We sell science kits online under our own brand, mostly as gifts, and want a solar powered orangutan that the child builds and then watches walk.
Kits like this come back when a piece is broken or missing, or when the finished toy will not run.

1. It walks on a smooth table or floor and visibly waddles; it must not look like a rolling car. At least 80 mm/s in full sun.
2. Sunlight is the only supply: 1.5 V and 0.12 W in full sun, with no battery. It starts unaided in two thirds of full sun. Stopping in shade is fine.
3. The working mechanism can be seen from outside.
4. A child of eight builds it by hand, without tools, glue or soldering, from at most 50 pieces. The builder can prove that the drive runs before the toy is finished, and can take off a wheel that was fitted wrongly.
5. Built size within 120 mm long, 75 mm wide and 105 mm high. Mass up to 75 g.
6. It ships unbuilt in a shallow mailing carton: no piece may need more than 40 mm of depth when laid flat.
7. It survives a finger pressing down with 20 N on its back or on its muzzle.
8. It stands on sunny sills and rides in hot vans: 60 °C.
9. It is sold in Europe and the United States as a toy for eight and up, to EN 71 and ASTM F963.
10. 100,000 kits a year, at USD 3.20 ex works, packed.
11. The maker is a toy moulder who buys in small metal parts. His moulds open in a straight line, without side cores. His packing line can do one pressing job per kit and no other assembly.

**Design reasoning**

**What the sun gives, and what a step costs**

The supply is tiny, so I start there. At 1.5 V and 0.12 W I have 80 mA at best, and I count on 76 mA from a sloping panel under a high sun. A stock coreless motor, 6 x 12 mm with 10 ohm and 0.95 mN m/A, spends 12 mA on its own friction. At 60 mA it gives 0.95 x 0.048 = 0.046 mN m and turns at (1.5 - 0.6) / 0.00095 = 947 rad/s, about 9,050 rpm.

The gait decides what that must lift. Limbs on cranks would look most like walking, but each needs a crank, a link and extra pins. That is about three more pieces per limb than a wheel on a pin, and takes the kit to 55 against the limit of 50. Plain round wheels are cheap and only roll. I choose wheels of 31 mm with three spokes, each ending in a curved shoe of 90 degrees, with gaps of 30 degrees. Left and right stand 60 degrees apart, so the two front corners dip in turn and the toy waddles. With the shoes' rounded ends, a corner drops about 0.7 mm and must climb out over a lever of about 4.5 mm. I estimate 0.36 N on the front axle, so a hand needs at most 0.36 x 4.5 = 1.6 mN m for its own corner.

**Two arms full of gears**

The hands drive and the hind wheels run free. The hands lie 34 mm below the shoulder shaft. One gear pair of the same ratio across that distance would need a hand gear of about 41 mm, which would dig into the floor. So each arm has an 18-tooth shoulder gear, two idlers and a hand gear of 26 teeth each, all module 0.5. They sit in open-backed arms of clear plastic and are part of the show.

In the chest, a worm would give the reduction in one step. At 30% efficiency it would leave 0.046 x 126.8 x 0.30 x 0.73 = 1.3 mN m at the hands, which is too little. I use an 8-tooth pinion on a 26-tooth crown gear, then three stages of 9 to 27. These go to and fro between two axes 9 mm apart, so the second and third stages need no new axis. That is 87.75 to 1, and 126.8 to 1 at the hands. With 65% through the chest and 73% through the arms, both assumed, the hands get 2.7 mN m in full sun and 3.7 at stall. In two thirds of full sun, 51 mA gives 2.2. One stage fewer would give a third of that and fail. One more could not pass 59 mm/s even with the motor unloaded. Three stages give 71 rpm and 116 mm/s.

The last chest gear also turns a 47-tooth show gear behind a large window in the left side. It does no work.

**A body that opens down its middle**

The moulds have no side cores, and every axle but the motor's runs across the toy. A body split into top and bottom would put those bores across the mould's pull. Split down the middle, all bosses, pegs and bores point the way the mould opens. The deeper half then needs about 33 mm in the carton.

The shells, limbs and wheels are transparent ABS, with body walls of 1.3 mm. Clear polystyrene is cheaper but would craze round pressed pegs; polycarbonate is tougher, but the price aim rules it out. All gears but the show gear are moulded acetal, which runs with little friction on steel pins and, at the lower idlers, on moulded ABS ones. At this volume the shoulder shaft, arm pins and wheel pins are cold headed from C10C steel and nickel plated. The two plain chest pins are cut from wire.

Everything but the panel is pushed together. Pegs enter with play, and three small ribs in each socket, 0.1 mm tight, yield at their tips. This asks less of the moulds than a plain press fit. Body pegs are 1.9 mm thick and 5 mm long, limb pegs 2.5 by 5.

The shoulder shaft is round where it runs and hexagonal at its ends. The shoulder gears seat on its coned points, so a child cannot push them on too far, and the shaft keeps 0.2 mm of float each way. The upper idler's pin has a 3 mm journal between body and arm, which acts as a strut: squeezing the arm cannot pinch the gear.

**Sun side and leads**

The panel is bought at 35 x 26 x 2.5 mm, already soldered to the motor. It sticks with two foam pads into a carrier whose end tongues are trapped between the body halves. An opening of 12 x 15 mm lets the wired motor through. A clip under the carrier holds the slack of the 0.8 mm leads away from the gears.

**The order a child follows**

Both chest pins go into the left half, then the shaft and the chest gears. The last chest gear comes pressed on the shaft, which is the packing line's one job. The carrier, motor and clamp go into the right half, and the halves are closed; funnels find the pins. Now the builder holds the body in the sun and sees the gears turn. Shoulder gears, arms, legs and head follow. A 1.5 mm hole behind each wheel pin lets a bit of wire push it out again.

**Check against the brief**

- Speed: 116 mm/s calculated; to be tested, as the efficiencies are assumed. Waddle: to be tested; 0.7 mm across 32 mm leans the toy 1.2 degrees at most, and a mark that sets the hands 60 degrees apart must still be added.
- Supply: met, 1.5 V and 0.12 W. Starting in two thirds of full sun: 2.2 mN m against 1.6, to be tested; a free hind wheel that climbs its own corner at the same moment adds up to about 1, which could stall it. If it does, the gaps between the shoes must be narrower.
- Visible mechanism: met, through clear shells and windows.
- Pieces: met, 43, counting the wired motor and panel as one, and the shaft with its pressed gear as one. Proving the drive early: met. Removing a wheel: to be tested, as its pin holds with an estimated 12 to 20 N. The wire isn't in the kit yet: the buyer must accept it as a 44th piece and as a tool, or fingers must be able to pull the pin's head.
- Building by hand: to be tested with children. A long peg takes an estimated 12 to 20 N, and closing the body pushes in three of them and a short one, so it may need 70 N. If that is too much, the ribs must be shorter.
- Size: met, 103 x 65 x 95 mm within 120 x 75 x 105. Mass: met; I estimate 55 to 63 g against 75.
- Carton depth: met, about 33 mm of 40.
- 20 N on the back: to be tested. Each tongue corner takes 5 N at 1.2 mm, about 9 MPa, or up to 36 with the finger at one corner. Each hind pin takes 7.7 N at 7.6 mm, 74 MPa in 2 mm steel.
- 20 N on the muzzle: to be tested. The load lies 9.4 mm ahead of two neck posts of 3 x 5.6 mm: 188 N mm, or 11 MPa. Each hand's pin takes 10 N at 7.6 mm, 97 MPa in 2 mm steel. The load also lies 5 mm ahead of the hands' axle, so more than about 3 N tips the toy forward. Either that axle must move forward, or the buyer must let the toy be held; that is still to be asked.
- No kits back with a broken piece: missed. A hard shove can break a tooth in the chest, as shown below. Missing pieces: not shown; how packing checks all 43 must be worked out.
- 60 °C: to be tested. ABS stays stiff, but pressed sockets may relax. Sunny sills: not shown; sunlight embrittles ABS, so it needs a UV-stabilised grade.
- EN 71 and ASTM F963: to be tested, including nickel release. The steel pins have chamfered ends.
- Volume: not shown; cavities and cycle times must be worked out for 100,000 kits a year. Straight-opening moulds and one pressing job: met.
- Price: not costed; quotes for all parts and packing must be summed against USD 3.20. Moulds without side cores, no screws, one motor, four identical idlers and ABS shells serve it.

The weak spot is the lack of a clutch. If a child presses on the muzzle and shoves the toy along, each hand may carry 10 N and slip at about 3.5 N. The arm gears then see 8.3 N, but the last chest mesh sees 11 N. On one tooth tip that is 11 x 1.18 / (1.5 x 0.69² / 6), about 110 MPa, more than acetal bears. A separate clutch would add pieces and cost. The leaflet will say: lift it, don't push it, but that won't stop every child, and a broken gear brings the kit back. So before release the drive must be made to slip before a tooth breaks, yet carry the 3.5 N mm that the motor gives the last chest gear at stall, and both have to be tested at 60 °C. If it slips at 20 N mm or less, the tooth sees at most 20 / 6.75 = 3 N, or about 30 MPa. A smooth press fit alone is no sure answer: its grip varies with the bore, and acetal relaxes in the heat. Still to be worked out are what sets the grip, perhaps a steel spring, and how it goes on within the one pressing job. In the model below that gear is still pressed fast.

design.py (build123d, millimetres) builds the pieces and their assembly, and ends with product, the parts list, where each made piece names the folder of its shop programs. Its other words: bodies: what moves as one, the first standing still; joins: how the copies of a body hold; joints: a tree, each at 0 in the pose drawn; couples: gears, screws, belts and cables; rolls: how it runs on the floor; cables: drawn only; order: each copy with the way it comes from, and how far; show: about six seconds of the product at work; along: threaded on before the wire is fixed; wobbles: wheels off centre; yearly: how many are made in a year; spec: the ratings, loads, sizes and flows of such a product; drives: what moves each axis. Part 1 of 2:

FILE: design.py
"""A clear plastic kit that walks on three-shoed wheels, driven by one panel and one motor."""
import functools
import math

from build123d import *


# The toy faces -x. Torso, limbs and gears are drawn as seen from its left: X to the rear, Y up, Z out to the left.


def polar(length, angle):
    return Vector(length, 0).rotate(Axis.Z, angle)


# ---- Moulding and fits
WALL, RIB, DRAFT, LEAST_DRAFT = 1.3, 1.0, 1.0, 0.6
LEAD_IN, END_FLOAT = 0.3, 0.2
PEG_D, PEG_LENGTH, SOCKET_D = 1.9, 3.2, 3.9
LONG_PEG, LIMB_PEG_D, LIMB_SOCKET_D = 5, 2.5, 4.4  # torso halves and limbs hold by long pegs, and the limbs' are thicker
# What is pushed home by hand has play in its hole, and is held by three crush ribs that are 0.1 tight across it. Only their tips yield, at 5 N a mm:
# a short peg takes 9 N to push in, a long one or a pin 12 to 20, and the socket's wall keeps about 10 MPa
PLAY, CRUSH, CRUSH_ANGLE, CRUSH_RAMP = 0.1, 0.05, 60, 0.7
PIN_D, PIN_PLAY, CHEST_BORE, RUN_BORE, BOSS_D = 2.0, 0.02, 2.1, 2.2, 4.5  # the chest runs closer than arms and wheels, as its pinions are small
GRIP, BEARING, FUNNEL_D = 4, 2.8, 3.2  # the length of the ribs, or of the straight bore, at a deep seat's far end; the rest has draft
GATE_WELL_D, GATE_WELL_DEPTH, GATE_RADIUS, SHOULDER_GATE_RADIUS = 1.8, 0.4, 4.2, 2.7  # a gear's gate is sunk in a well, outside its thrust faces

# ---- Gears: module 0.5, 20 degrees. A form is (teeth, shift, addendum, dedendum).
MODULE, PRESSURE_ANGLE, THINNING = 0.5, 20, 0.06
# The chest's teeth are deep: with all play taken up, its centres open by 0.17 and the contact ratio is still 1.18
MOTOR_FORM, PINION_FORM, WHEEL_FORM = (8, 0.5, 0.8, 1.5), (9, 0.4, 0.9, 1.4), (27, -0.4, 1.2, 1.15)
SHOW_FORM, SHOULDER_FORM, ARM_FORM = (47, 0.4, 0.9, 1.45), (18, 0, 1, 1.25), (26, 0, 1, 1.25)
CHEST_FACE, PINION_FACE, ARM_FACE, HUB_D, HUB_HEIGHT, HUB_FLOOR = 1.5, 3, 1.8, 4.4, 4.4, 0.9
COLLAR_D, COLLAR_T = 3.3, 0.4  # each pinion ends in a thrust collar, so that no tooth rubs on the next gear
CROWN_TEETH, CROWN_DISC, CROWN_DEPTH, CROWN_HUB, CROWN_OFFSET = 26, 1.3, 1.15, 4.6, 2.85
CROWN_TOOTH = [(6.3, 1, 0.25), (7.2, 1.4, 0.15)]  # radius, width at the root, width at the tip
SHOW_RIM, SHOW_SPOKE_WIDTH = 10.1, 1.2
SHOW_SPOKE = [(-1.5, -0.7), (-2.4, -2.9), (-0.7, -5.3), (2.2, -6.6), (3.2, -8.5), (2.8, -10.2)]
# The shoulder shaft is round where it runs, has a knurled seat and a flange for the output gear, and a hexagon at each end
SHAFT_AF, SHAFT_LENGTH, HEX_PLAY = 1.7, 52, 0.05
SHAFT_POINT_D, SHAFT_POINT_LENGTH = 1.1, 0.6  # the cone at each end, which a shoulder gear seats on
SHAFT_SEAT_D, SHAFT_SEAT_PRESS, SHAFT_FLANGE_D, SHAFT_FLANGE_T = 2.3, 0.03, 3.2, 0.5
IDLER_JOURNAL, IDLER_BORE, IDLER_HUB_D = 3, 3.2, 5


def centres(a, b):
    return MODULE * (a[0] + b[0]) / 2


# ---- Axes, from the shoulder shaft
ARM_ANGLES, CROWN_ANGLE, SHOW_ANGLE, WHEELBASE = (241, 248, 256), 78, -25, 64.6
SHOULDER = Vector(0, 0)
UPPER_IDLER = polar(centres(SHOULDER_FORM, ARM_FORM), ARM_ANGLES[0])
LOWER_IDLER = UPPER_IDLER + polar(centres(ARM_FORM, ARM_FORM), ARM_ANGLES[1])
HAND = LOWER_IDLER + polar(centres(ARM_FORM, ARM_FORM), ARM_ANGLES[2])
HIND = HAND + Vector(WHEELBASE, 0)
CROWN = polar(centres(PINION_FORM, WHEEL_FORM), CROWN_ANGLE)
SHOW = polar(centres(WHEEL_FORM, SHOW_FORM), SHOW_ANGLE)

# ---- Motor: coreless 6 x 12. Its frame has X along the can, from the front face to the rear.
MOTOR_D, MOTOR_L, MOTOR_SHAFT, MOTOR_REACH, MOTOR_NOSE, MOTOR_CAP = 6, 12, 0.8, 4, 2.2, 0.4
MOTOR_TILT, MOTOR_BACK, MOTOR_OUT = -16, 9.3, 9
MOTOR_PINION_FACE = 2.6  # pressed on against the table, until it is flush with the shaft's end
MOTOR = Pos(CROWN + polar(MOTOR_BACK, MOTOR_TILT)) * Rot(0, 0, MOTOR_TILT)
CLAMP_EYES, CLAMP_SPAN, CLAMP_EYE_HEIGHT, CLAMP_SQUEEZE = [(3, 5.2), (6.2, -5.2)], (1, 10), 2.8, 0.03
UPPER_EYE, LOWER_EYE = ((MOTOR * Pos(*eye)).position for eye in CLAMP_EYES)

# ---- The stack in the chest: where each gear's back lies, left of the seam
# The crown floats 0.1 each way: toward the motor it stops on its boss, 0.1 before the pinion's tips reach its disc.
# The shoulder gears stop the shaft after 0.2, and the first stage has 0.5, so that it is never pinched.
THRUST_GAP, CROWN_FLOAT, FIRST_FLOAT, HALF_BOSS_D = 0.05, 0.1, 0.3, 5
COMPOUND_HEIGHT = CHEST_FACE + PINION_FACE + COLLAR_T
CROWN_LEVEL = CROWN_OFFSET - MOTOR_OUT
FIRST_LEVEL = CROWN_LEVEL + CROWN_DISC + 2 * FIRST_FLOAT
SECOND_LEVEL = CROWN_LEVEL + CROWN_DISC + PINION_FACE + COLLAR_T + THRUST_GAP
OUTPUT_LEVEL = FIRST_LEVEL + COMPOUND_HEIGHT + END_FLOAT + SHAFT_FLANGE_T
CHEST_PIN_LENGTH, PIN_SLACK = 35, 0.6  # a pin's second seat is this much too deep, so that a long pin holds nothing apart

# ---- Torso. A corner is (x, y, radius, how far the rounding of the chest draws it back and down at the side).
TORSO = [(-12.8, 1.8, 6, 5.5, 0), (-7.8, -11.2, 12, 6.5, 0), (3.8, -21.2, 10, 2, 0), (54.2, -24.2, 5, 0, 0),
         (64, -8.2, 6, 0, 0), (36.6, 8.1, 140, 0, 0), (19.6, 15.3, 70, 0, 0), (2.8, 18.4, 7, 2, 0.5)]
TORSO_HALF, TORSO_EDGE = 21.2, 1.8
SIDE_INSIDE = TORSO_HALF - WALL / 2
WELL_RADIUS, WELL_FLOOR = 18, 14.5
TORSO_PEGS, TORSO_SOCKET_DEPTH = [(5.3, -18.1), (32.8, -20.5), (55.8, -10.4)], 16
WINDOW = [(18.7, 11.1, 0.8), (16.3, 4.6, 4), (9.8, -4.5, 1.2), (24.8, -5.1, 5.5), (24.8, -17.3, 0.8), (34, -17.6, 1.8), (35.6, -8.2, 9), (44.8, -2.1, 0.4)]
JAGGED_WINDOWS = [
    [(40.4, -0.6), (27.3, 5.3, 1.5), (25.3, 0.2), (26.7, -0.9), (28.5, 0.4), (30.4, -2.2), (32, -0.7), (34, -3.4), (35.5, -2), (37.7, -5.4), (39.6, -3.9)],
    [(35.2, -5.9), (21.3, -0.3, 1.8), (19.6, -4.7, 1.5), (22, -6.7), (23.4, -5.4), (25.2, -7.8), (27, -6.5), (28.8, -9), (30.3, -7.9), (32.5, -11.1), (34.4, -9)],
    [(32.5, -11.9), (24.5, -10.3), (24.8, -14.2), (26.9, -16.2), (28.6, -14.4), (30.5, -17.8), (32.4, -17.2)]]
JAG_RADIUS = 0.5  # where a corner gives none
RING_AT, RING_D, RING_EYE_D, RING_HEIGHT = (19.4, -10.3), 7, 3.2, 1
CHEST_ANGLE = math.degrees(math.atan2(TORSO[-1][1] - TORSO[0][1], TORSO[-1][0] - TORSO[0][0]))
NECK_OPENING, NECK_OPENING_AT, NECK_OPENING_HALF = (14.4, 5), (-0.9, 12.2), 8.2  # lets the crown gear stand into the head
NECK_X, NECK_OUT, NECK_THICK, NECK_WIDTH, NECK_FOOT, NECK_TOP = -9.1, 3.5, 3, 5.6, 2.8, 12
IDLER_BOSS_D, IDLER_BOSS_ROOT, ARM_PIN_ROOT, ARM_PIN_LENGTH = 4, 7, 14.5, 18

# ---- Solar panel and carrier. Their frame has X down the back and Y out of it, from the panel's face.
PANEL_L, PANEL_W, PANEL_T, PANEL_PLAY, CELLS, CELL_L, CELL_W, CELL_GAP = 35, 26, 2.5, 0.3, 3, 10.2, 23, 0.6
SOLDER_PADS, SOLDER_PAD_D = [(-1, -3.5), (-1, 3.5)], 4
LEAD_D, LEAD_LOOP, CLIP_AT, CLIP_GAP, CLIP_JAW = 0.8, 16, (2, 10.6), 1.4, (3, 1.1, 2)
PAD_L, PAD_W, PAD_T, PAD_CORNER, PAD_PITCH = 7, 20, 1, 1, 25
CARRIER = Pos(36.1, 7.95) * Rot(0, 0, -26)
CARRIER_WALL, CARRIER_FLOOR, CARRIER_BULGE, CARRIER_HOLE = 1.1, 1.2, 0.8, (12, 15)
CARRIER_BOTTOM = -PANEL_T - PAD_T - CARRIER_FLOOR
CARRIER_L, CARRIER_W = (size + PANEL_PLAY + 2 * CARRIER_WALL for size in (PANEL_L, PANEL_W))
TONGUE_REACH, TONGUE_T, TONGUE_LEVEL, LEDGE_TIP, SLOT_PLAY = 2, 1, -3.7, 10, 0.2
BACK_RIBS, BACK_RIB_DEPTH = (-10, 12), 4.4  # under the back, on each side of the carrier

# ---- Arms and hind legs. A dish is (rim outline, the ridge that it rises to, the share of its length that the ends take, depth).
LIMB_OUT, LIMB_FULLNESS, LEG_STAND_OFF = 32.6, 2.6, 1.2
LEG_RIM = TORSO_HALF + LEG_STAND_OFF
ARM = ((3.8, 11.4), (-0.9, 10.2), (-6, 6.2), (-11.2, 0.5), (-16.5, -6.6), (-21, -15.1), (-24.6, -24.3), (-25.8, -31.5), (-24.4, -38), (-20.4, -42.9),
       (-14, -44.8), (-7.5, -43.5), (-3.2, -40.2), (-1.2, -35.6), (-0.3, -27.9), (0.8, -20), (3.1, -12.6), (6.6, -6.2), (10.2, -1.2), (11.6, 3.4), (10.5, 7.4), (7.7, 10.2))
ARM_DISH = (ARM, ((-13.4, -34), (-9, -15.5), (3, 3)), 0.42, LIMB_OUT - TORSO_HALF)
LEG = ((-4.3, 30.8), (-10.1, 29.4), (-14.4, 25.2), (-16, 19), (-14.5, 11.1), (-12.3, 3.8), (-11.1, -2), (-9.2, -6.5), (-5.4, -9.9),
       (-0.2, -11.4), (4.1, -10.8), (7.7, -8.5), (10.3, -4), (10.9, 3.1), (10.2, 12.5), (8.4, 20.5), (5.2, 26), (0.7, 29.6))
LEG_DISH = (LEG, ((-0.2, -0.5), (-1.6, 9.5), (-4.4, 19.5)), 0.6, LIMB_OUT - LEG_RIM)
ARM_SOCKETS, LEG_SOCKETS = [(3, 6.9), (7.1, 2.6)], [(-10.6, 21.5), (-4.2, 25.6), (2, 22.2)]
ARM_WEBS, LEG_WEBS = [(ARM_SOCKETS[1], 134), (ARM_SOCKETS[1], -46)], list(zip(LEG_SOCKETS, (155, 90, 30)))  # from a socket to the wall, at that angle
LAND_WIDTH, LAND_INSET = 1.5, 0.7  # a hind leg's rim bears on a raised land of the hip, below its pegs as well as above them
LIMB_BOSS_D, PIN_VENT = 4.8, 1.5
ARM_GEAR_LEVEL = TORSO_HALF + 2 * END_FLOAT
ARM_BOSS_TIP = ARM_GEAR_LEVEL + HUB_HEIGHT + END_FLOAT

# ---- Wheels
WHEEL_RADIUS, SHOE_INSIDE, SHOE_WIDTH, SHOE_BEVEL, SHOE_HEEL, SHOE_ARC, SHOES = 15.5, 11.7, 5.4, 0.6, -15, 90, 3
SHOE_END_WIDTH, SHOE_WEB, POCKET_WIDTH, POCKETS = 3.2, 1.2, 1.6, [(-10, 22), (22, 14), (46, 22)]  # a pocket is (first angle, arc)
SPOKE, SPOKE_RIB = (4, 2), (1.6, 4.2)
WHEEL_HUB_D, GROOVE_D, SLEEVE_D, GROOVE_DEPTH = 8.4, 6.2, 4, 2.4
SPIGOT_NECK_D, SPIGOT_AF = 5.8, 4.2
HAND_OUT, HIND_OUT, STAGGER = 16.2, 19.2, 60
SPIGOT_ROOT = ARM_GEAR_LEVEL - HAND_OUT
SPIGOT_TIP = SPIGOT_ROOT + ARM_FACE + END_FLOAT
PIN_HEAD_D, PIN_HEAD_T, WHEEL_PIN_LENGTH = 3, 0.8, 15
IDLER_HEAD_D, IDLER_HEAD_T, IDLER_PIN_LENGTH = 4, 1.8, 9.7
WHEEL_PIN_HEAD = -SHOE_WIDTH / 2 - 2 * END_FLOAT
IDLER_PIN_HEAD = ARM_GEAR_LEVEL - END_FLOAT

# ---- Muzzle and head, from the muzzle's centre: X to the rear, Y to the right, Z up
MUZZLE_AT, MUZZLE = Vector(-18.5, 15.3), (18, 23.4, 15.8)
SMILE = [(-20, 0.4), (-16.5, -0.1), (-12.8, -1), (-8, -1.6), (0, -1.4), (4.5, 0.2), (9, 1.9), (13.5, 2.3), (20, 2.3)]
LIP, FRONT_LIP, CHEST_PLAY, THROAT_X, GEAR_NOTCH_X = 0.45, 0.8, 0.1, 6.4, 12.4
MUZZLE_POSTS = [(x, side * y) for x, y in ((-12.2, 5), (0.2, 15.5), (10.4, 11)) for side in (1, -1)]
POST_D, POST_JOINT = 2.6, -1.8
HEAD_HALF, HEAD_CORNER, HEAD_EDGE, HEAD_SLOPE, HEAD_DRAFT, BROW = 16.8, 4, 0.8, 23.5, 0.6, (7.6, 27.1)
FACE_CENTRE, FACE_RADIUS, SKULL_CENTRE, SKULL_RADIUS = (-15.9, 15.9), 26, (-2.4, 8.9), 26
JAW = [(21.6, 2.5), (14.3, -5)]  # the head's lower edge, which follows the chest
EYE_AT, EYE = (10.7, 6.2, 19.3), (2.1, 3.5, 4.7)
EAR_AT, EAR_RADIUS, EAR_RIM, EAR_WEB, EAR_SWEEP = (16, 16.9, 12.6), 4.7, (1.5, 2.8), 1.6, 0.85
EAR_BLEND, CHEEK_EDGE = [(-0.1, 0.8), (0.1, 0.45), (0.45, 0.1), (0.9, -0.2), (1.5, -0.5)], 0.4  # the flare at an ear's root: (height, how far it spreads)
EAR_ROOT = EAR_RADIUS + EAR_BLEND[0][1] + LEAD_IN
HEAD_SOCKETS = [(0, 24.7, 13.7), (11.6, 24.7, 13.7), (-11.6, 24.7, 13.7), (0, 15.6, 15.5), (12.6, 12.4, 17.7), (-12.6, 12.4, 17.7)]  # y, z, x of the mouth
TAB_X, TAB_HALF, TAB_END, SLOT_GRIP, SLEEVE_WALL = 10.1, 4, 7, 4.4, 1.2
# The muzzle has a slot for the head's tab and two for the neck: (x, y and z of its inner end, the tongue's thickness and width, the way it opens, where its ribs lie)
TAB_SLOT = (TAB_X + WALL / 2, 0, TAB_END, WALL, 2 * TAB_HALF, 1, (-2, 2))
NECK_SLOTS = [(NECK_X - MUZZLE_AT.X, side * NECK_OUT, NECK_TOP - MUZZLE_AT.Y, NECK_THICK, NECK_WIDTH, -1, (0,)) for side in (1, -1)]

# Where the frames lie in the product
SIDE = Pos(-HAND.X, 0, WHEEL_RADIUS - HAND.Y) * Plane.XZ.location
HEAD = Pos((SIDE * Pos(MUZZLE_AT)).position)
PANEL = SIDE * CARRIER * Rot(-90, 0, 0)
LOW = (Align.CENTER, Align.CENTER, Align.MIN)


def slope(angle):
    return math.tan(math.radians(angle))


# ---------------------------------------------------------------- Common features

def turned(*profile):
    """A solid about Z from (radius, z) points that run from one end to the other."""
    with BuildPart() as part:
        with BuildSketch(Plane.XZ):
            Polygon((0, profile[0][1]), *profile, (0, profile[-1][1]), align=None)
        revolve(axis=Axis.Z)
    return part.part


def post(d, tip, root):
    """A round boss, d across at its tip, with draft."""
    return turned((d / 2, tip), (d / 2 + abs(root - tip) * slope(DRAFT), root))


def peg(root, tip, d=PEG_D, draft=0):
    """A peg with a lead-in at its tip. With draft, it is d across at half its length."""
    taper = abs(tip - root) / 2 * slope(draft)
    return turned((d / 2 + taper, root), (d / 2 - taper, tip - math.copysign(LEAD_IN, tip - root)), (d / 2 - LEAD_IN, tip))


def seat(d, mouth, floor):
    """A straight hole with a lead-in."""
    return turned((d / 2 + LEAD_IN * slope(30), mouth), (d / 2, mouth + math.copysign(LEAD_IN, floor - mouth)), (d / 2, floor))


def deep_seat(d, mouth, floor, funnel=None):
    """A hole in a long boss: it guides its pin from the mouth on, and fits it at the far end. A funnel finds a pin that comes in unseen."""
    step = floor - BEARING
    throat = d / 2 + (step - mouth) * slope(LEAST_DRAFT)
    lead = (funnel / 2 - throat) / slope(30) if funnel else LEAD_IN
    return turned((throat + lead * slope(30), mouth), (throat, mouth + lead), (d / 2, step), (d / 2, floor))


def ribbed(hole, crests, mouth, floor):
    """A hole with V-shaped crush ribs along it, each with a ramp at the mouth. A crest is a place whose X points into the wall."""
    foot = 0.6
    with BuildPart() as rib:
        with BuildSketch(Plane.XY.offset(mouth)):
            Polygon((0, 0), *((foot, side * foot * slope(CRUSH_ANGLE / 2)) for side in (-1, 1)), align=None)
        extrude(amount=floor - mouth)
        way = math.copysign(1, floor - mouth)
        split(bisect_by=Plane((0, 0, mouth + way * CRUSH_RAMP), z_dir=(1, 0, way * slope(30))))
    with BuildPart() as part:
        add(hole)
        add([crest * rib.part for crest in crests], mode=Mode.SUBTRACT)
    return part.part


def three_crests(across, first):
    return [Rot(0, 0, first + 120 * k) * Pos(across / 2 - CRUSH, 0) for k in range(3)]


def socket(mouth, floor, d=PEG_D, first=90):
    """A round seat with draft, whose three straight ribs grip a peg of that size."""
    radius, throat = d / 2 + PLAY, mouth + math.copysign(LEAD_IN, floor - mouth)
    hole = turned((radius + LEAD_IN * slope(30), mouth), (radius, throat), (radius - abs(floor - throat) * slope(DRAFT), floor))
    return ribbed(hole, three_crests(d, first), mouth, floor)


def pin_socket(mouth, floor, d=PIN_D, grip=None):
    """A close seat whose wall carries a smooth pin's load. Three straight ribs hold the pin in: from the mouth on, or only over that grip at the far end."""
    way = math.copysign(1, floor - mouth)
    throat = d / 2 + PIN_PLAY + (abs(floor - mouth) - LEAD_IN) * slope(LEAST_DRAFT)
    hole = turned((throat + LEAD_IN * slope(30), mouth), (throat, mouth + way * LEAD_IN), (d / 2 + PIN_PLAY, floor))
    return ribbed(hole, three_crests(d, 90), floor - way * grip if grip else mouth, floor)


def gate_well(radius=GATE_RADIUS):
    """The well in a gear's back that the gate's stub stands in."""
    return Pos(radius, 0) * turned((GATE_WELL_D / 2, 0), (GATE_WELL_D / 2 - 0.2, GATE_WELL_DEPTH))


def hexagon(across, depth):
    """A hexagonal seat with a lead-in: its corners carry the torque, and ribs on three flats hold it on."""
    with BuildPart() as hole:
        with BuildSketch():
            RegularPolygon((across + HEX_PLAY) / 2, 6, major_radius=False)
        extrude(amount=depth)
        add(turned((across / 2 + LEAD_IN + 0.1, 0), (across / 2 - 0.1, LEAD_IN + 0.2)))
    return ribbed(hole.part, three_crests(across, 90), 0, depth)


def rounded(corners):
    """A face through (x, y, radius) corners."""
    with BuildSketch() as sketch:
        with BuildLine():
            FilletPolyline([c[:2] for c in corners], radius=[c[2] for c in corners], close=True)
        make_face()
    face = sketch.face()
    return face if face.normal_at().Z > 0 else -face


def ellipsoid(half_axes, inset=0):
    return Solid.make_sphere(1).transform_geometry(Matrix([[half_axes[0] - inset, 0, 0, 0], [0, half_axes[1] - inset, 0, 0], [0, 0, half_axes[2] - inset, 0]]))


# ---------------------------------------------------------------- Torso

def torso_section(out, inset):
    """The torso's outline at that distance from the seam."""
    points = [Vector(x, y) + Vector(back, -down) * (out / TORSO_HALF) ** 3 for x, y, _, back, down in TORSO]
    inset += min(out, TORSO_HALF - TORSO_EDGE) * slope(DRAFT)
    corners = []
    for k, point in enumerate(points):
        a, b = ((q - p).normalized().rotate(Axis.Z, 90) for p, q in ((points[k - 1], point), (point, points[(k + 1) % len(points)])))
        moved = point + (a + b) * (inset / (1 + a.dot(b)))
        corners.append((moved.X, moved.Y, TORSO[k][2] - inset))
    return Pos(0, 0, out) * rounded(corners)


@functools.cache
def torso_body(inset=0):
    """Half of the torso as a solid, or what lies that far inside its skin."""
    edge, straight = TORSO_EDGE - inset, TORSO_HALF - TORSO_EDGE
    with BuildPart() as part:
        loft([torso_section(straight * k / 4, inset) for k in range(5)])
        loft([torso_section(straight + edge * math.sin(a), TORSO_EDGE - edge * math.cos(a)) for a in (k * math.pi / 8 for k in range(5))])
        with Locations(HIND):
            add(post(2 * (WELL_RADIUS + inset), WELL_FLOOR - inset, TORSO_HALF + 1), mode=Mode.SUBTRACT)
    return part.part


@functools.cache
def torso_openings():
    """The openings for the carrier and under the head, which run out from the seam."""
    with BuildPart() as part:
        with BuildSketch():
            with Locations(CARRIER * Pos(0, -1)):
                Rectangle(CARRIER_L + 4 * SLOT_PLAY, 7)
        extrude(amount=CARRIER_W / 2 + SLOT_PLAY, taper=DRAFT)
        with BuildSketch():
            with Locations(NECK_OPENING_AT):
                Rectangle(*NECK_OPENING, rotation=CHEST_ANGLE)
        extrude(amount=NECK_OPENING_HALF, taper=DRAFT)
    return part.part


def neck():
    """Each half has one of the two posts that the muzzle is pressed on"""
    with BuildPart() as part:
        with BuildSketch(Plane.XY.offset(NECK_OUT - NECK_WIDTH / 2)):
            with Locations((NECK_X, NECK_TOP)):
                Rectangle(NECK_THICK + NECK_WIDTH * slope(DRAFT), NECK_TOP - NECK_FOOT, align=(Align.CENTER, Align.MAX))
        extrude(amount=NECK_WIDTH, taper=DRAFT)
        chamfer(part.faces().sort_by(Axis.Y)[-1].edges().sort_by(Axis.Z)[1:], LEAD_IN)
    return part.part


def tongue_slots(gripped):
    """Slots with a flared mouth for the carrier's tongues. Those of the right half have crush ribs, and hold it upright until the torso is shut"""
    size, floor = (CARRIER_L + 2 * (TONGUE_REACH + SLOT_PLAY), TONGUE_T + 2 * SLOT_PLAY), CARRIER_W / 2
    with BuildPart() as slots:
        with BuildSketch(Plane.XY.offset(LEDGE_TIP)):
            Rectangle(*size)
        extrude(amount=floor - LEDGE_TIP, taper=DRAFT)
        with BuildSketch(Plane.XY.offset(LEDGE_TIP)):
            Rectangle(*(side + 2 * LEAD_IN for side in size))
        extrude(amount=1, taper=20)
    crests = [Pos(end * (CARRIER_L + TONGUE_REACH + 2 * SLOT_PLAY) / 2, 0) * Rot(0, 0, face) * Pos(TONGUE_T / 2 - CRUSH, 0) for end in (1, -1) for face in (90, -90)]
    return CARRIER * Pos(0, TONGUE_LEVEL) * (ribbed(slots.part, crests, floor - GRIP, floor) if gripped else slots.part)


@functools.cache
def hip_land():
    """The land under a hind leg's rim, from the wheel well round the top and down again."""
    with BuildPart() as part:
        with BuildSketch(Plane.XY.offset(SIDE_INSIDE)):
            with Locations(HIND):
                add(Face(Wire([Edge.make_spline(list(LEG), periodic=True)])))
                add(Face(Wire([Edge.make_spline(drawn_in(LEG, LAND_WIDTH), periodic=True)])), mode=Mode.SUBTRACT)
                Circle(WELL_RADIUS + LEAD_IN, mode=Mode.SUBTRACT)
            add(Pos(0, 0, -TORSO_HALF) * torso_section(TORSO_HALF, LAND_INSET), mode=Mode.INTERSECT)
        extrude(amount=LEG_RIM - SIDE_INSIDE, dir=(0, 0, 1))
    return part.part


def torso_shell(fittings, gripped):
    """What both halves share, with the bosses and ribs of one half inside it."""
    with BuildPart() as ledges:
        with BuildSketch(Plane.XY.offset(LEDGE_TIP)):
            for end in (1, -1):
                with Locations(CARRIER * Pos(end * (CARRIER_L / 2 + TONGUE_REACH), TONGUE_LEVEL)):
                    Rectangle(TONGUE_REACH + 1, 4)
        extrude(amount=SIDE_INSIDE - LEDGE_TIP, taper=-DRAFT)
        with BuildSketch(Plane.XY.offset(CARRIER_W / 2 + 2 * SLOT_PLAY)):
            with Locations(*(CARRIER * Pos(x, 0) for x in BACK_RIBS)):
                Rectangle(RIB, BACK_RIB_DEPTH, align=(Align.CENTER, Align.MAX))
        extrude(amount=SIDE_INSIDE - CARRIER_W / 2, taper=-DRAFT)
    with BuildPart() as room:
        add(torso_body(WALL))
        add([ledges.part, *fittings], mode=Mode.SUBTRACT)
        with BuildSketch(Plane.XY.offset(END_FLOAT)):  # a web ties the rearmost post to the tail
            with Locations(TORSO_PEGS[-1]):
                Rectangle(5.2, RIB, rotation=12, align=(Align.MIN, Align.CENTER))
        extrude(amount=TORSO_HALF, taper=-DRAFT, mode=Mode.SUBTRACT)
        with BuildSketch():  # a gusset carries the neck's root into the point of the chest
            with Locations((NECK_X + NECK_THICK / 2, NECK_FOOT)):
                Rectangle(2 * NECK_THICK, NECK_TOP, align=(Align.MAX, Align.MIN))
        extrude(amount=TORSO_HALF, taper=-DRAFT, mode=Mode.SUBTRACT)
        with Locations(UPPER_IDLER):
            add(post(IDLER_BOSS_D, ARM_PIN_ROOT - PIN_SLACK - WALL, TORSO_HALF), mode=Mode.SUBTRACT)
    with BuildPart() as part:
        add([torso_body(), neck(), hip_land()])
        with Locations(UPPER_IDLER):
            add(post(IDLER_BOSS_D, IDLER_PIN_HEAD, IDLER_BOSS_ROOT))
        add(post(COLLAR_D, ARM_GEAR_LEVEL - END_FLOAT, SIDE_INSIDE))  # thrust ring for the shoulder gear
        add(room.part, mode=Mode.SUBTRACT)
        add([torso_openings(), tongue_slots(gripped)], mode=Mode.SUBTRACT)
        with Locations(UPPER_IDLER):  # grips the arm's steel pin, the third point that the arm is held by
            add(pin_socket(IDLER_PIN_HEAD, ARM_PIN_ROOT - PIN_SLACK, grip=LONG_PEG + PIN_SLACK), mode=Mode.SUBTRACT)
        with Locations(*ARM_SOCKETS):
            add(peg(TORSO_HALF, TORSO_HALF + LONG_PEG, LIMB_PEG_D, LEAST_DRAFT))
        with Locations(*(HIND + Vector(at) for at in LEG_SOCKETS)):
            add(post(SOCKET_D - 0.5, LEG_RIM, SIDE_INSIDE))
            add(peg(LEG_RIM, LEG_RIM + LONG_PEG, LIMB_PEG_D, LEAST_DRAFT))
    return part.part


def make_left_torso():
    crown_tip, hub_tip, eye_tip = SECOND_LEVEL + COMPOUND_HEIGHT + THRUST_GAP, OUTPUT_LEVEL + HUB_HEIGHT + END_FLOAT, CLAMP_EYE_HEIGHT + END_FLOAT - MOTOR_OUT
    with BuildPart() as fittings:
        with Locations(CROWN):
            add(post(BOSS_D, crown_tip, TORSO_HALF))
        with Locations(SHOULDER, SHOW):
            add(post(BOSS_D, hub_tip, TORSO_HALF))
        with Locations(*TORSO_PEGS):
            add(post(SOCKET_D, 0, TORSO_HALF))
        with BuildSketch(Plane.XY.offset(SIDE_INSIDE - 3)):  # stay from the show gear's boss to the belly
            with Locations(SHOW):
                Rectangle(RIB, 15, rotation=-12, align=(Align.CENTER, Align.MAX))
        extrude(amount=3, taper=-DRAFT)
    with BuildPart() as part:
        add(torso_shell([fittings.part], gripped=False))
        with Locations(UPPER_EYE):  # reaches across the seam, takes the clamp's upper peg, and keeps the clamp from coming off
            add(post(SOCKET_D, eye_tip, SIDE_INSIDE - 0.3))
            add(socket(eye_tip, eye_tip + TORSO_SOCKET_DEPTH), mode=Mode.SUBTRACT)
        with Locations(*TORSO_PEGS):
            add(socket(0, TORSO_SOCKET_DEPTH), mode=Mode.SUBTRACT)
        for at, tip in ((CROWN, crown_tip), (SHOW, hub_tip)):  # the train is built in this half, whose ribs hold both pins upright
            with Locations(at):
                add(pin_socket(tip, CHEST_PIN_LENGTH / 2, grip=GRIP), mode=Mode.SUBTRACT)
        add(deep_seat(CHEST_BORE, hub_tip, ARM_GEAR_LEVEL - END_FLOAT), mode=Mode.SUBTRACT)
        extrude(Pos(0, 0, TORSO_HALF - WALL - 0.5) * rounded(WINDOW), amount=WALL + 1, mode=Mode.SUBTRACT)
        with BuildSketch(Plane.XY.offset(TORSO_HALF)):  # raised rings on the lobe
            with Locations(RING_AT):
                for d in (RING_D, RING_EYE_D):
                    Circle(d / 2)
                    Circle(d / 2 - RIB, mode=Mode.SUBTRACT)
        extrude(amount=RING_HEIGHT)
    return part.part


def motor_cradle():
    """Walls, saddles and end stops that bed half of the motor, in the motor's frame."""
    outside, deep = MOTOR_D / 2 + RIB + 0.1, SIDE_INSIDE - MOTOR_OUT
    with BuildPart() as part:
        with BuildSketch(Plane.XY.offset(MOTOR_OUT)):
            with Locations((-RIB - 0.1, 0)):
                Rectangle(CLAMP_SPAN[1] + RIB + 0.1, 2 * outside, align=(Align.MIN, Align.CENTER))
        extrude(amount=deep, taper=-DRAFT)
        with BuildSketch(Plane.XY.offset(MOTOR_OUT)):
            with Locations((CLAMP_SPAN[0], 0)):
                Rectangle(CLAMP_SPAN[1] - CLAMP_SPAN[0] - RIB, MOTOR_D + 0.2, align=(Align.MIN, Align.CENTER))
        extrude(amount=deep, taper=DRAFT, mode=Mode.SUBTRACT)
        with BuildSketch(Plane.XY.offset(MOTOR_OUT + 1.5)):  # keel, which ends as the rear stop
            Rectangle(MOTOR_L + RIB + 0.1, RIB, align=(Align.MIN, Align.CENTER))
        extrude(amount=deep - 1.5, taper=-DRAFT)
        with Locations(*CLAMP_EYES):
            add(post(SOCKET_D, MOTOR_OUT, SIDE_INSIDE))
        with Locations(Pos(0, 0, MOTOR_OUT) * Rot(0, 90, 0)):
            add(turned((MOTOR_NOSE / 2 + 0.3, -2), (MOTOR_NOSE / 2 + 0.3, -0.1), (MOTOR_D / 2, -0.1), (MOTOR_D / 2, MOTOR_L + 0.1)), mode=Mode.SUBTRACT)
    return part.part


def make_right_torso():
    crown_tip, shoulder_tip = CROWN_HUB + CROWN_FLOAT - CROWN_LEVEL, CROWN_DEPTH + 3 * END_FLOAT - CROWN_LEVEL
    thrust_tip, show_tip = FIRST_FLOAT - FIRST_LEVEL, END_FLOAT - OUTPUT_LEVEL
    with BuildPart() as fittings:
        for at, tip in ((CROWN, crown_tip), (SHOW, show_tip)):
            with Locations(at):
                add(post(BOSS_D, tip, TORSO_HALF))
        with Locations(SHOULDER):  # half a boss reaches past the crown gear, and keeps the first stage in its place
            add(post(HALF_BOSS_D + 0.2, shoulder_tip, TORSO_HALF))
            add(post(HALF_BOSS_D, thrust_tip, shoulder_tip).split(Plane(origin=(0, 0, 0), z_dir=-CROWN)))
        with Locations(*TORSO_PEGS):
            add(post(SOCKET_D - 0.6, 0, TORSO_HALF))
        add(MOTOR * motor_cradle())
    with BuildPart() as part:
        add(torso_shell([fittings.part], gripped=True))
        with Locations(*TORSO_PEGS):
            add(peg(0, -LONG_PEG, draft=LEAST_DRAFT))
        for at, length in ((UPPER_EYE, CLAMP_EYE_HEIGHT + END_FLOAT + PEG_LENGTH), (LOWER_EYE, CLAMP_EYE_HEIGHT + LEAD_IN)):
            with Locations(at):
                add(peg(MOTOR_OUT, MOTOR_OUT - length, draft=LEAST_DRAFT))
        for at, tip in ((CROWN, crown_tip), (SHOW, show_tip)):
            with Locations(at):
                add(deep_seat(CHEST_BORE, tip, CHEST_PIN_LENGTH / 2 + PIN_SLACK, FUNNEL_D), mode=Mode.SUBTRACT)
        add(deep_seat(CHEST_BORE, shoulder_tip, ARM_GEAR_LEVEL - END_FLOAT, FUNNEL_D - 0.4), mode=Mode.SUBTRACT)
        add(turned((FUNNEL_D / 2, thrust_tip), (FUNNEL_D / 2 - 0.2, shoulder_tip)), mode=Mode.SUBTRACT)
        for window in JAGGED_WINDOWS:
            extrude(Pos(0, 0, TORSO_HALF - WALL - 0.5) * rounded([(*at, JAG_RADIUS)[:3] for at in window]), amount=WALL + 1, mode=Mode.SUBTRACT)
        mirror(about=Plane.XY, mode=Mode.REPLACE)
    return part.part


def make_motor_clamp():
    with BuildPart() as part:
        with Locations(Rot(0, 90, 0)):
            add(turned(*((MOTOR_D / 2 + WALL - 0.1, x) for x in CLAMP_SPAN)))
        split(bisect_by=Plane.XY.offset(END_FLOAT))
        with Locations(*CLAMP_EYES):  # the eyes stay clear of their posts, so that the saddle always reaches the can
            add(post(SOCKET_D, CLAMP_EYE_HEIGHT, END_FLOAT))
            add(socket(END_FLOAT, END_FLOAT + PEG_LENGTH, first=30 - MOTOR_TILT), mode=Mode.SUBTRACT)
        with Locations(CLAMP_EYES[0]):  # room for the left half's post
            add(turned((SOCKET_D / 2 + 0.1, CLAMP_EYE_HEIGHT), (SOCKET_D / 2 + 0.2, MOTOR_D)), mode=Mode.SUBTRACT)
        with Locations(Pos(0, 0, -CLAMP_SQUEEZE) * Rot(0, 90, 0)):  # the saddle lies a little low, and squeezes the can
            Cylinder(MOTOR_D / 2, MOTOR_L, align=LOW, mode=Mode.SUBTRACT)
    return part.part


def make_panel_carrier():
    floor = -PANEL_T - PAD_T
    with BuildPart() as part:
        with BuildSketch(Plane.XY.offset(TONGUE_LEVEL)):
            RectangleRounded(CARRIER_L, CARRIER_W, 1.5)
        extrude(amount=CARRIER_BULGE + 0.5 - TONGUE_LEVEL, taper=DRAFT)
        with BuildSketch(Plane.XY.offset(TONGUE_LEVEL)):
            RectangleRounded(CARRIER_L, CARRIER_W, 1.5)
        extrude(amount=CARRIER_BOTTOM - TONGUE_LEVEL)
        with BuildSketch(Plane.XZ):  # the rim follows the curve of the back
            with BuildLine():
                rim = ThreePointArc((-CARRIER_L / 2, 0), (0, CARRIER_BULGE), (CARRIER_L / 2, 0))
                Polyline(rim @ 1, (CARRIER_L / 2, 3), (-CARRIER_L / 2, 3), rim @ 0)
            make_face()
        extrude(amount=CARRIER_W, both=True, mode=Mode.SUBTRACT)
        with BuildPart() as tongues:
            with BuildSketch(Plane.XY.offset(TONGUE_LEVEL - TONGUE_T / 2)):
                RectangleRounded(CARRIER_L + 2 * TONGUE_REACH, CARRIER_W - 2 * SLOT_PLAY, 0.8)
            extrude(amount=TONGUE_T)
            chamfer(tongues.edges().filter_by(Plane.XY), SLOT_PLAY)
        with BuildSketch(Plane.XY.offset(floor)):
            RectangleRounded(PANEL_L + PANEL_PLAY, PANEL_W + PANEL_PLAY, 0.5)
        extrude(amount=CARRIER_BULGE + 1 - floor, taper=-DRAFT, mode=Mode.SUBTRACT)
        with BuildSketch(Plane.XY.offset(floor)):  # opening for the solder pads, wide enough to thread the wired motor through
            with Locations((SOLDER_PADS[0][0] + 3, 0)):
                RectangleRounded(*CARRIER_HOLE, 1.5)
        extrude(amount=-CARRIER_FLOOR, mode=Mode.SUBTRACT)
        with BuildSketch(Plane.XY.offset(CARRIER_BOTTOM)):  # a clip pinches both leads, and keeps their slack away from the gears
            with Locations(CLIP_AT):
                with GridLocations(0, CLIP_GAP + CLIP_JAW[1], 1, 2):
                    RectangleRounded(*CLIP_JAW[:2], 0.4)
        extrude(amount=-CLIP_JAW[2])
        chamfer(part.edges().group_by(Axis.Z)[0], END_FLOAT)
    return part.part


def make_foam_pad():
    with BuildPart() as part:
        with BuildSketch():
            RectangleRounded(PAD_L, PAD_W, PAD_CORNER)
        extrude(amount=PAD_T)
    return part.part


# ---------------------------------------------------------------- Arms and hind legs

def drawn_in(outline, inset):
    """The points of a limb's rim, moved that far inward."""
    rim = Edge.make_spline(list(outline), periodic=True)
    return [Vector(p) + rim.tangent_at(Vector(p)).rotate(Axis.Z, 90) * inset for p in outline]


@functools.cache
def dish(outline, ridge, ends, depth, inset=0):
    """A limb's pillow-shaped body, or what lies that far inside its skin: the rim shrinks toward a curved ridge as it rises."""
    points, arc = drawn_in(outline, inset), Edge.make_three_point_arc(*ridge)
    steps = [0]
    for a, b in zip(outline, outline[1:] + outline[:1]):
        steps.append(steps[-1] + math.dist(a, b))
    middle, sections = (arc @ 0.5 - arc.arc_center).normalized(), []
    for rise in (0, 0.17, 0.34, 0.5, 0.65, 0.78, 0.88, 0.945, 0.98, 0.997):
        size = (1 - rise ** LIMB_FULLNESS) ** (1 / LIMB_FULLNESS) - 1.5 * rise * (1 - rise) * slope(DRAFT)
        ring = []
        for point in points:
            spoke = point - arc.arc_center
            along = math.degrees(math.atan2(middle.cross(spoke).Z, middle.dot(spoke))) * (1 - ends * (1 - size))
            ring.append(arc.arc_center + middle.rotate(Axis.Z, along) * (arc.radius + size * (spoke.length - arc.radius)) + Vector(0, 0, rise * (depth - inset)))
        sections.append(Wire([Edge.make_spline(ring, periodic=True, parameters=steps)]))
    return Solid.make_loft(sections)


def limb(shape, sockets, webs, bosses):
    """A dish with webbed sockets for the torso's pegs, and a boss for each pin: (place, the pin's size, the boss's tip, the pin's end), counted from the seam."""
    depth = shape[-1]
    rim = LIMB_OUT - depth
    with BuildPart() as room:
        add(dish(*shape, WALL))
        with Locations(*sockets):
            add(post(LIMB_SOCKET_D, -1, depth), mode=Mode.SUBTRACT)
        with BuildSketch(Plane.XY.offset(2 * LEAD_IN)):
            for at, angle in webs:
                with Locations(at):
                    Rectangle(3 * LIMB_SOCKET_D, RIB - 0.1, rotation=angle, align=(Align.MIN, Align.CENTER))
        extrude(amount=depth, taper=-LEAST_DRAFT, mode=Mode.SUBTRACT)
        for at, _, tip, _ in bosses:
            with Locations(at):
                add(post(LIMB_BOSS_D, tip - rim, depth), mode=Mode.SUBTRACT)
    with BuildPart() as holes:  # cored down to the wall, so that the skin doesn't sink
        with Locations(*sockets):
            add(socket(0, depth, LIMB_PEG_D))
        add(dish(*shape, WALL), mode=Mode.INTERSECT)
    with BuildPart() as part:
        add(dish(*shape))
        add([room.part, holes.part], mode=Mode.SUBTRACT)
        for at, d, tip, end in bosses:
            with Locations(at):
                add(pin_socket(tip - rim, end - rim, d), mode=Mode.SUBTRACT)
                add(post(PIN_VENT, end - rim, depth + 1), mode=Mode.SUBTRACT)  # a pin is pushed out again through this hole
    return part.part


@functools.cache
def make_left_arm():
    return limb(ARM_DISH, ARM_SOCKETS, ARM_WEBS, [
        (UPPER_IDLER, PIN_D, ARM_BOSS_TIP, LIMB_OUT),
        (LOWER_IDLER, IDLER_JOURNAL, ARM_BOSS_TIP, IDLER_PIN_HEAD + IDLER_PIN_LENGTH),
        (HAND, PIN_D, HAND_OUT + SPIGOT_TIP + END_FLOAT, HAND_OUT + WHEEL_PIN_HEAD + WHEEL_PIN_LENGTH)])


@functools.cache
def make_left_leg():
    return limb(LEG_DISH, LEG_SOCKETS, LEG_WEBS, [((0, 0), PIN_D, HIND_OUT + SPIGOT_TIP + END_FLOAT, HIND_OUT + WHEEL_PIN_HEAD + WHEEL_PIN_LENGTH)])


def mirrored(left):
    with BuildPart() as part:
        mirror(left, about=Plane.XY)
    return part.part


def make_right_arm():
    return mirrored(make_left_arm())


def make_right_leg():
    return mirrored(make_left_leg())


# ---------------------------------------------------------------- Wheels

def shoe():
    """One curved foot: it starts just before its spoke, narrows toward heel and toe, and is pocketed from both sides."""
    half, middle = SHOE_WIDTH / 2, (WHEEL_RADIUS + SHOE_INSIDE) / 2
    reach = WHEEL_RADIUS * math.sin(math.radians(SHOE_ARC / 2))
    with BuildPart() as part:
        with BuildSketch() as band:
            Circle(WHEEL_RADIUS)
            Circle(SHOE_INSIDE, mode=Mode.SUBTRACT)
            Polygon((0, 0), *(polar(2 * WHEEL_RADIUS, SHOE_HEEL + SHOE_ARC * k / 2) for k in range(3)), align=None, mode=Mode.INTERSECT)
            for radius, angle, corner in ((SHOE_INSIDE, 0, 0.8), (WHEEL_RADIUS, 0, 0.6), (SHOE_INSIDE, SHOE_ARC, 2), (WHEEL_RADIUS, SHOE_ARC, 0.9)):
                fillet(band.vertices().sort_by_distance(polar(radius, SHOE_HEEL + angle))[0], corner)
        extrude(amount=half, both=True)
        add(turned((WHEEL_RADIUS - SHOE_BEVEL - 1, -half - 1), (WHEEL_RADIUS - SHOE_BEVEL + half, 0), (WHEEL_RADIUS - SHOE_BEVEL - 1, half + 1)), mode=Mode.INTERSECT)
        with BuildSketch(Plane.YZ.rotated((0, 0, SHOE_HEEL + SHOE_ARC / 2))):
            for side in (1, -1):
                Polygon((reach - 6, side * half), (reach, side * SHOE_END_WIDTH / 2), (reach, side * half), align=None)
                Polygon((3 - reach, side * half), (-reach, side * (half - 0.4)), (-reach, side * half), align=None)
        extrude(amount=WHEEL_RADIUS, mode=Mode.SUBTRACT)
        for first, arc in POCKETS:
            for side in (1, -1):
                with BuildSketch(Plane.XZ.rotated((0, 0, first))):
                    with Locations((middle - 0.05, side * (SHOE_WEB + SHOE_WIDTH) / 2)):
                        Rectangle(POCKET_WIDTH, SHOE_WIDTH)
                revolve(axis=Axis.Z, revolution_arc=arc, mode=Mode.SUBTRACT)
    return part.part


@functools.cache
def make_left_wheel():
    half = SHOE_WIDTH / 2
    with BuildPart() as part:
        add(turned((WHEEL_HUB_D / 2 - LEAD_IN, -half), (WHEEL_HUB_D / 2, LEAD_IN - half), (WHEEL_HUB_D / 2, half - 1), (WHEEL_HUB_D / 2 - 1, half),
                   (SPIGOT_NECK_D / 2 + 0.1, half), (SPIGOT_NECK_D / 2, SPIGOT_ROOT)))
        with PolarLocations(0, SHOES):
            for width, thickness in (SPOKE, SPOKE_RIB):
                Box(SHOE_INSIDE + 0.4, width, thickness, align=(Align.MIN, Align.CENTER, Align.CENTER))
            add(shoe())
        with BuildSketch(Plane.XY.offset(SPIGOT_ROOT)):  # the hand gear is keyed on this hexagon
            RegularPolygon(SPIGOT_AF / 2, 6, major_radius=False)
        extrude(amount=SPIGOT_TIP - SPIGOT_ROOT)
        chamfer(part.edges().group_by(Axis.Z)[-1], END_FLOAT)
        with BuildSketch(Plane.XY.offset(-half)):
            Circle(GROOVE_D / 2)
            Circle(SLEEVE_D / 2, mode=Mode.SUBTRACT)
        extrude(amount=GROOVE_DEPTH, mode=Mode.SUBTRACT)
        add(seat(RUN_BORE, -half, SPIGOT_TIP), mode=Mode.SUBTRACT)
    return part.part


def make_right_wheel():
    return mirrored(make_left_wheel())

# ---------------------------------------------------------------- Gears, shaft and pins

@functools.cache
def toothed(form):
    """An involute outline with a tooth on +X."""
    teeth, shift, addendum, dedendum = form
    pitch, pressure = MODULE * teeth / 2, math.radians(PRESSURE_ANGLE)
    base, tip, root = pitch * math.cos(pressure), pitch + MODULE * (shift + addendum), pitch + MODULE * (shift - dedendum)
    start = max(base, root)

    def flank(radius, side, tooth):
        roll = math.acos(min(base / radius, 1))
        half = (math.pi / 2 + 2 * shift * math.tan(pressure) - THINNING / MODULE) / teeth + math.tan(pressure) - pressure - math.tan(roll) + roll
        return polar(radius, 360 * tooth / teeth + side * math.degrees(half))

    with BuildSketch() as sketch:
        with BuildLine():
            edges = []
            for k in range(teeth):
                for side in (-1, 1):
                    edges.append(Edge.make_three_point_arc(*(flank(r, side, k) for r in (start, (start + tip) / 2, tip))))
                    if root < start:
                        edges.append(Edge.make_line(flank(root, side, k), flank(start, side, k)))
                edges.append(Edge.make_line(flank(tip, -1, k), flank(tip, 1, k)))
                edges.append(Edge.make_line(flank(root, 1, k), flank(root, -1, k + 1)))
            add(edges)
        make_face()
    return sketch.face()


def spur_gear(form, face, holes, hub=0, hub_d=HUB_D):
    with BuildPart() as part:
        extrude(toothed(form), amount=face, dir=(0, 0, 1))
        if hub:
            add(post(hub_d, hub, face))
        add(holes, mode=Mode.SUBTRACT)
    return part.part


def pinion(level):
    """The small half of a chest gear, with its thrust collar."""
    with BuildPart() as part:
        extrude(Pos(0, 0, level) * toothed(PINION_FORM), amount=PINION_FACE, dir=(0, 0, 1))
        with Locations((0, 0, level + PINION_FACE)):
            Cylinder(COLLAR_D / 2, COLLAR_T, align=LOW)
    return part.part


def make_motor_pinion():
    return spur_gear(MOTOR_FORM, MOTOR_PINION_FACE, socket(0, MOTOR_PINION_FACE, MOTOR_SHAFT))  # on the motor's standard 0.8 shaft


def make_crown_gear():
    with BuildPart() as tooth:
        for radius, root, tip in CROWN_TOOTH:
            with BuildSketch(Plane.YZ.offset(radius)):
                Polygon((-root / 2, 0), (-tip / 2, -CROWN_DEPTH), (tip / 2, -CROWN_DEPTH), (root / 2, 0), align=None)
        loft()
    with BuildPart() as part:
        Cylinder(CROWN_TOOTH[1][0] + 0.05, CROWN_DISC, align=LOW)
        with PolarLocations(0, CROWN_TEETH):
            add(tooth.part)
        add([post(HUB_D, -CROWN_HUB, 0), pinion(CROWN_DISC)])
        add(seat(CHEST_BORE, -CROWN_HUB, CROWN_DISC + PINION_FACE + COLLAR_T), mode=Mode.SUBTRACT)
    return part.part


def make_compound_gear():
    with BuildPart() as part:
        extrude(toothed(WHEEL_FORM), amount=CHEST_FACE, dir=(0, 0, 1))
        add(pinion(CHEST_FACE))
        add([seat(CHEST_BORE, 0, COMPOUND_HEIGHT), gate_well()], mode=Mode.SUBTRACT)
    return part.part


def make_output_gear():
    # The maker presses it over the shaft's knurl, up to the flange, and packs the two as one
    return spur_gear(WHEEL_FORM, CHEST_FACE, [seat(SHAFT_SEAT_D - SHAFT_SEAT_PRESS, 0, HUB_HEIGHT), gate_well()], HUB_HEIGHT)


def make_shoulder_gear():
    # Its hub has a floor, coned like the shaft's point: both gears are pushed on until they seat there, which sets the end float
    taper = (PIN_D - SHAFT_POINT_D) / 2 / SHAFT_POINT_LENGTH
    with BuildPart() as bore:
        add(hexagon(SHAFT_AF, HUB_HEIGHT))
        add(turned((SHAFT_POINT_D / 2 + HUB_HEIGHT * taper, 0), (SHAFT_POINT_D / 2, HUB_HEIGHT)), mode=Mode.INTERSECT)
    holes = [bore.part, post(SHAFT_POINT_D, HUB_HEIGHT, HUB_HEIGHT + HUB_FLOOR), gate_well(SHOULDER_GATE_RADIUS)]
    return spur_gear(SHOULDER_FORM, ARM_FACE, holes, HUB_HEIGHT + HUB_FLOOR)


def make_idler():
    return spur_gear(ARM_FORM, ARM_FACE, [seat(IDLER_BORE, HUB_HEIGHT, 0), gate_well()], HUB_HEIGHT, IDLER_HUB_D)


def make_hand_gear():
    return spur_gear(ARM_FORM, ARM_FACE, [hexagon(SPIGOT_AF, ARM_FACE), gate_well()])


def make_show_gear():
    with BuildSketch() as spoke:
        with BuildLine():
            Spline(*SHOW_SPOKE)
        trace(line_width=SHOW_SPOKE_WIDTH)
    with BuildPart() as part:
        with BuildSketch():
            add(toothed(SHOW_FORM))
            Circle(SHOW_RIM, mode=Mode.SUBTRACT)
            with PolarLocations(0, 3):
                add(spoke.sketch)
        extrude(amount=CHEST_FACE)
        add(post(HUB_D, HUB_HEIGHT, 0))
        add(seat(RUN_BORE, 0, HUB_HEIGHT), mode=Mode.SUBTRACT)
    return part.part


HEXAGON_START = SHAFT_LENGTH / 2 - HUB_HEIGHT
SHAFT = [(SHAFT_POINT_D / 2, -SHAFT_LENGTH / 2), (PIN_D / 2, SHAFT_POINT_LENGTH - SHAFT_LENGTH / 2), (PIN_D / 2, OUTPUT_LEVEL - SHAFT_FLANGE_T),
         (SHAFT_FLANGE_D / 2, OUTPUT_LEVEL - SHAFT_FLANGE_T), (SHAFT_FLANGE_D / 2, OUTPUT_LEVEL), (SHAFT_SEAT_D / 2, OUTPUT_LEVEL),
         (SHAFT_SEAT_D / 2, OUTPUT_LEVEL + HUB_HEIGHT - 3 * LEAD_IN), (PIN_D / 2, OUTPUT_LEVEL + HUB_HEIGHT - LEAD_IN),
         (PIN_D / 2, SHAFT_LENGTH / 2 - SHAFT_POINT_LENGTH), (SHAFT_POINT_D / 2, SHAFT_LENGTH / 2)]


def make_shoulder_shaft():
    with BuildPart() as part:
        add(turned(*SHAFT))
        for end in (1, -1):
            with BuildSketch(Plane.XY.offset(end * HEXAGON_START)):
                Circle(PIN_D)
                RegularPolygon(SHAFT_AF / 2, 6, major_radius=False, mode=Mode.SUBTRACT)
            extrude(amount=end * HUB_HEIGHT, mode=Mode.SUBTRACT)
    return part.part


def pin_profile(length, *middle):
    return [(PIN_D / 2 - LEAD_IN, 0), (PIN_D / 2, LEAD_IN), *middle, (PIN_D / 2, length - LEAD_IN), (PIN_D / 2 - LEAD_IN, length)]


def make_chest_pin():
    return turned(*pin_profile(CHEST_PIN_LENGTH))


# The arm pin's journal stands between the bosses of torso and arm, so that a squeezed arm can't pinch the idler
JOURNAL_START, JOURNAL_END = IDLER_PIN_HEAD - ARM_PIN_ROOT, ARM_BOSS_TIP - ARM_PIN_ROOT
ARM_PIN = pin_profile(ARM_PIN_LENGTH, (PIN_D / 2, JOURNAL_START), (IDLER_JOURNAL / 2, JOURNAL_START), (IDLER_JOURNAL / 2, JOURNAL_END), (PIN_D / 2, JOURNAL_END))


def make_arm_pin():
    return turned(*ARM_PIN)


WHEEL_PIN = [(PIN_HEAD_D / 2 - LEAD_IN, -PIN_HEAD_T), (PIN_HEAD_D / 2, LEAD_IN - PIN_HEAD_T), (PIN_HEAD_D / 2, 0), (PIN_D / 2 + 0.1, 0), (PIN_D / 2, 0.1),
             (PIN_D / 2, WHEEL_PIN_LENGTH - LEAD_IN), (PIN_D / 2 - LEAD_IN * slope(30), WHEEL_PIN_LENGTH)]


def make_wheel_pin():
    return turned(*WHEEL_PIN)


def make_idler_pin():
    with BuildPart() as part:
        with Locations((0, 0, -IDLER_HEAD_T)):
            Cylinder(IDLER_HEAD_D / 2, IDLER_HEAD_T, align=LOW)
        fillet(part.edges().group_by(Axis.Z)[0], IDLER_HEAD_T - 0.6)
        add(peg(0, IDLER_PIN_LENGTH, IDLER_JOURNAL))
    return part.part


# ---------------------------------------------------------------- Muzzle

@functools.cache
def smile():
    """The mouth line, seen from the side."""
    return Edge.make_spline([(x, 0, z) for x, z in SMILE], tangents=[(1, 0, 0), (1, 0, 0)])


def lip(x):
    """The bevel on each lip, which is widest at the front."""
    return LIP + (FRONT_LIP - LIP) * min(max(-x / MUZZLE[0], 0), 1) ** 4


def beyond_smile(side):
    """All that lies above (1) or below (-1) the mouth line."""
    line = Plane.XZ.to_local_coords(smile())
    with BuildPart() as part:
        with BuildSketch(Plane.XZ):
            with BuildLine():
                add(line)
                Polyline(line @ 1, (60, (line @ 1).Y), (60, 60 * side), (-60, 60 * side), (-60, (line @ 0).Y), line @ 0)
            make_face()
        extrude(amount=60, both=True)
    return part.part


def chest(grow):
    """The room that the chest takes out of the muzzle."""
    start = Vector(TORSO[0][:2]) - MUZZLE_AT + polar(grow + CHEST_PLAY, CHEST_ANGLE + 90)
    throat = start + Vector(1, slope(CHEST_ANGLE)) * (THROAT_X - grow - start.X)
    with BuildPart() as part:
        with BuildSketch(Plane.XZ):
            Polygon(throat, throat + polar(10, 265), (40, throat.Y - 10), throat + polar(30, CHEST_ANGLE), align=None)
        extrude(amount=30, both=True)
    return part.part


def jaw_body(inset=0):
    with BuildPart() as part:
        add(ellipsoid(MUZZLE, inset))
        add(chest(inset), mode=Mode.SUBTRACT)
    return part.part


def lipped(side):
    """One side of the muzzle as a solid, cut along the mouth line."""
    rings = []
    for grow, rise in ((-2, None), (-2, -2), (1.5, 1.5), (1.5, None)):
        points = []
        for angle in range(0, 360, 12):
            x, y = (half * f(math.radians(angle)) for half, f in zip(MUZZLE, (math.cos, math.sin)))
            mouth = smile().intersect(Plane.YZ.offset(x))[0].Z
            scale_by = math.sqrt(1 - (mouth / MUZZLE[2]) ** 2) + (grow - lip(x)) / math.hypot(x, y)
            points.append((x * scale_by, y * scale_by, side * math.copysign(MUZZLE[2] + 2, grow) if rise is None else mouth + side * rise))
        rings.append(Wire([Edge.make_spline(points, periodic=True, parameters=list(range(len(points) + 1)))]))
    with BuildPart() as part:
        add(ellipsoid(MUZZLE))
        add(beyond_smile(-side), mode=Mode.SUBTRACT)
        add(Solid.make_loft(rings, ruled=True), mode=Mode.INTERSECT)
    return part.part


def funnel(slot, wall=0):
    """A slot that opens out toward the tongue that plugs into it, or the sleeve round that slot."""
    x, y, end, thick, width, way, _ = slot
    with BuildPart() as part:
        with BuildSketch(Plane((x, y, end), x_dir=(1, 0, 0), z_dir=(0, 0, way))):
            Rectangle(thick + 2 * (PLAY + wall), width + 2 * (PLAY + wall))
        extrude(amount=MUZZLE[2], taper=-DRAFT)
    return part.part


def tongue_slot(slot):
    """That slot with crush ribs on both broad faces."""
    x, y, end, thick, _, way, ribs = slot
    crests = [Pos(x, y + at) * Rot(0, 0, face) * Pos(thick / 2 - CRUSH, 0) for at in ribs for face in (0, 180)]
    return ribbed(funnel(slot), crests, end + way * SLOT_GRIP, end)


def make_upper_muzzle():
    with BuildPart() as room:
        add(ellipsoid(MUZZLE, WALL))
        add(funnel(TAB_SLOT, SLEEVE_WALL), mode=Mode.SUBTRACT)
    with BuildPart() as posts:
        with Locations(*MUZZLE_POSTS):
            add(post(POST_D, POST_JOINT, MUZZLE[2]))
        add(ellipsoid(MUZZLE, WALL / 2), mode=Mode.INTERSECT)
    with BuildPart() as part:
        add(lipped(1))
        add(room.part, mode=Mode.SUBTRACT)
        add(posts.part)
        with Locations(*MUZZLE_POSTS):
            add(peg(POST_JOINT, POST_JOINT - PEG_LENGTH))
        add(tongue_slot(TAB_SLOT), mode=Mode.SUBTRACT)
    return part.part


def make_lower_muzzle():
    with BuildPart() as room:
        add(jaw_body(WALL))
        with Locations(*MUZZLE_POSTS):
            add(post(SOCKET_D, POST_JOINT, -MUZZLE[2]), mode=Mode.SUBTRACT)
        add([funnel(slot, SLEEVE_WALL) for slot in NECK_SLOTS], mode=Mode.SUBTRACT)
    with BuildPart() as holes:
        with Locations(*MUZZLE_POSTS):
            add(socket(POST_JOINT, -MUZZLE[2]))
        add(jaw_body(WALL), mode=Mode.INTERSECT)
    with BuildPart() as part:
        add(lipped(-1))
        add([chest(0), room.part, holes.part, *map(tongue_slot, NECK_SLOTS)], mode=Mode.SUBTRACT)
        with Locations((GEAR_NOTCH_X, 0, 0)):  # clears the crown gear
            Box(10, 2 * NECK_OPENING_HALF, MUZZLE[2], align=(Align.MIN, Align.CENTER, Align.CENTER), mode=Mode.SUBTRACT)
    return part.part


# ---------------------------------------------------------------- Head

def across(centre, radius):
    """A cylinder from side to side."""
    return Solid.make_cylinder(radius, 80, Plane((centre[0], -40, centre[1]), z_dir=(0, 1, 0), x_dir=(-1, 0, 0)))


def head_block(inset=0):
    """The head's sides and sloping top, before face and back are cut."""
    with BuildPart() as part:
        for x in (0, 30):
            top = BROW[1] + (x - BROW[0]) * slope(HEAD_SLOPE) - inset / math.cos(math.radians(HEAD_SLOPE))
            with BuildSketch(Plane.YZ.offset(x)) as section:
                with Locations((0, top)):
                    Rectangle(2 * (HEAD_HALF - inset + (x - EAR_AT[0]) * slope(HEAD_DRAFT)), top - JAW[1][1] + 2, align=(Align.CENTER, Align.MAX))
                fillet(section.vertices().group_by(Axis.Y)[-1], HEAD_CORNER - inset)
        loft()
    return part.part


def head_profile(inset=0):
    """What lies in front of the head's back plate and above the chest."""
    with BuildPart() as part:
        with BuildSketch(Plane.XZ):
            Polygon((-5, JAW[1][1]), *((x - inset, z) for x, z in JAW[::-1]), (30, JAW[0][1]), (30, 40), (-5, 40), align=None)
        extrude(amount=30, both=True)
        add(across(SKULL_CENTRE, SKULL_RADIUS - WALL - inset), mode=Mode.INTERSECT)
    return part.part
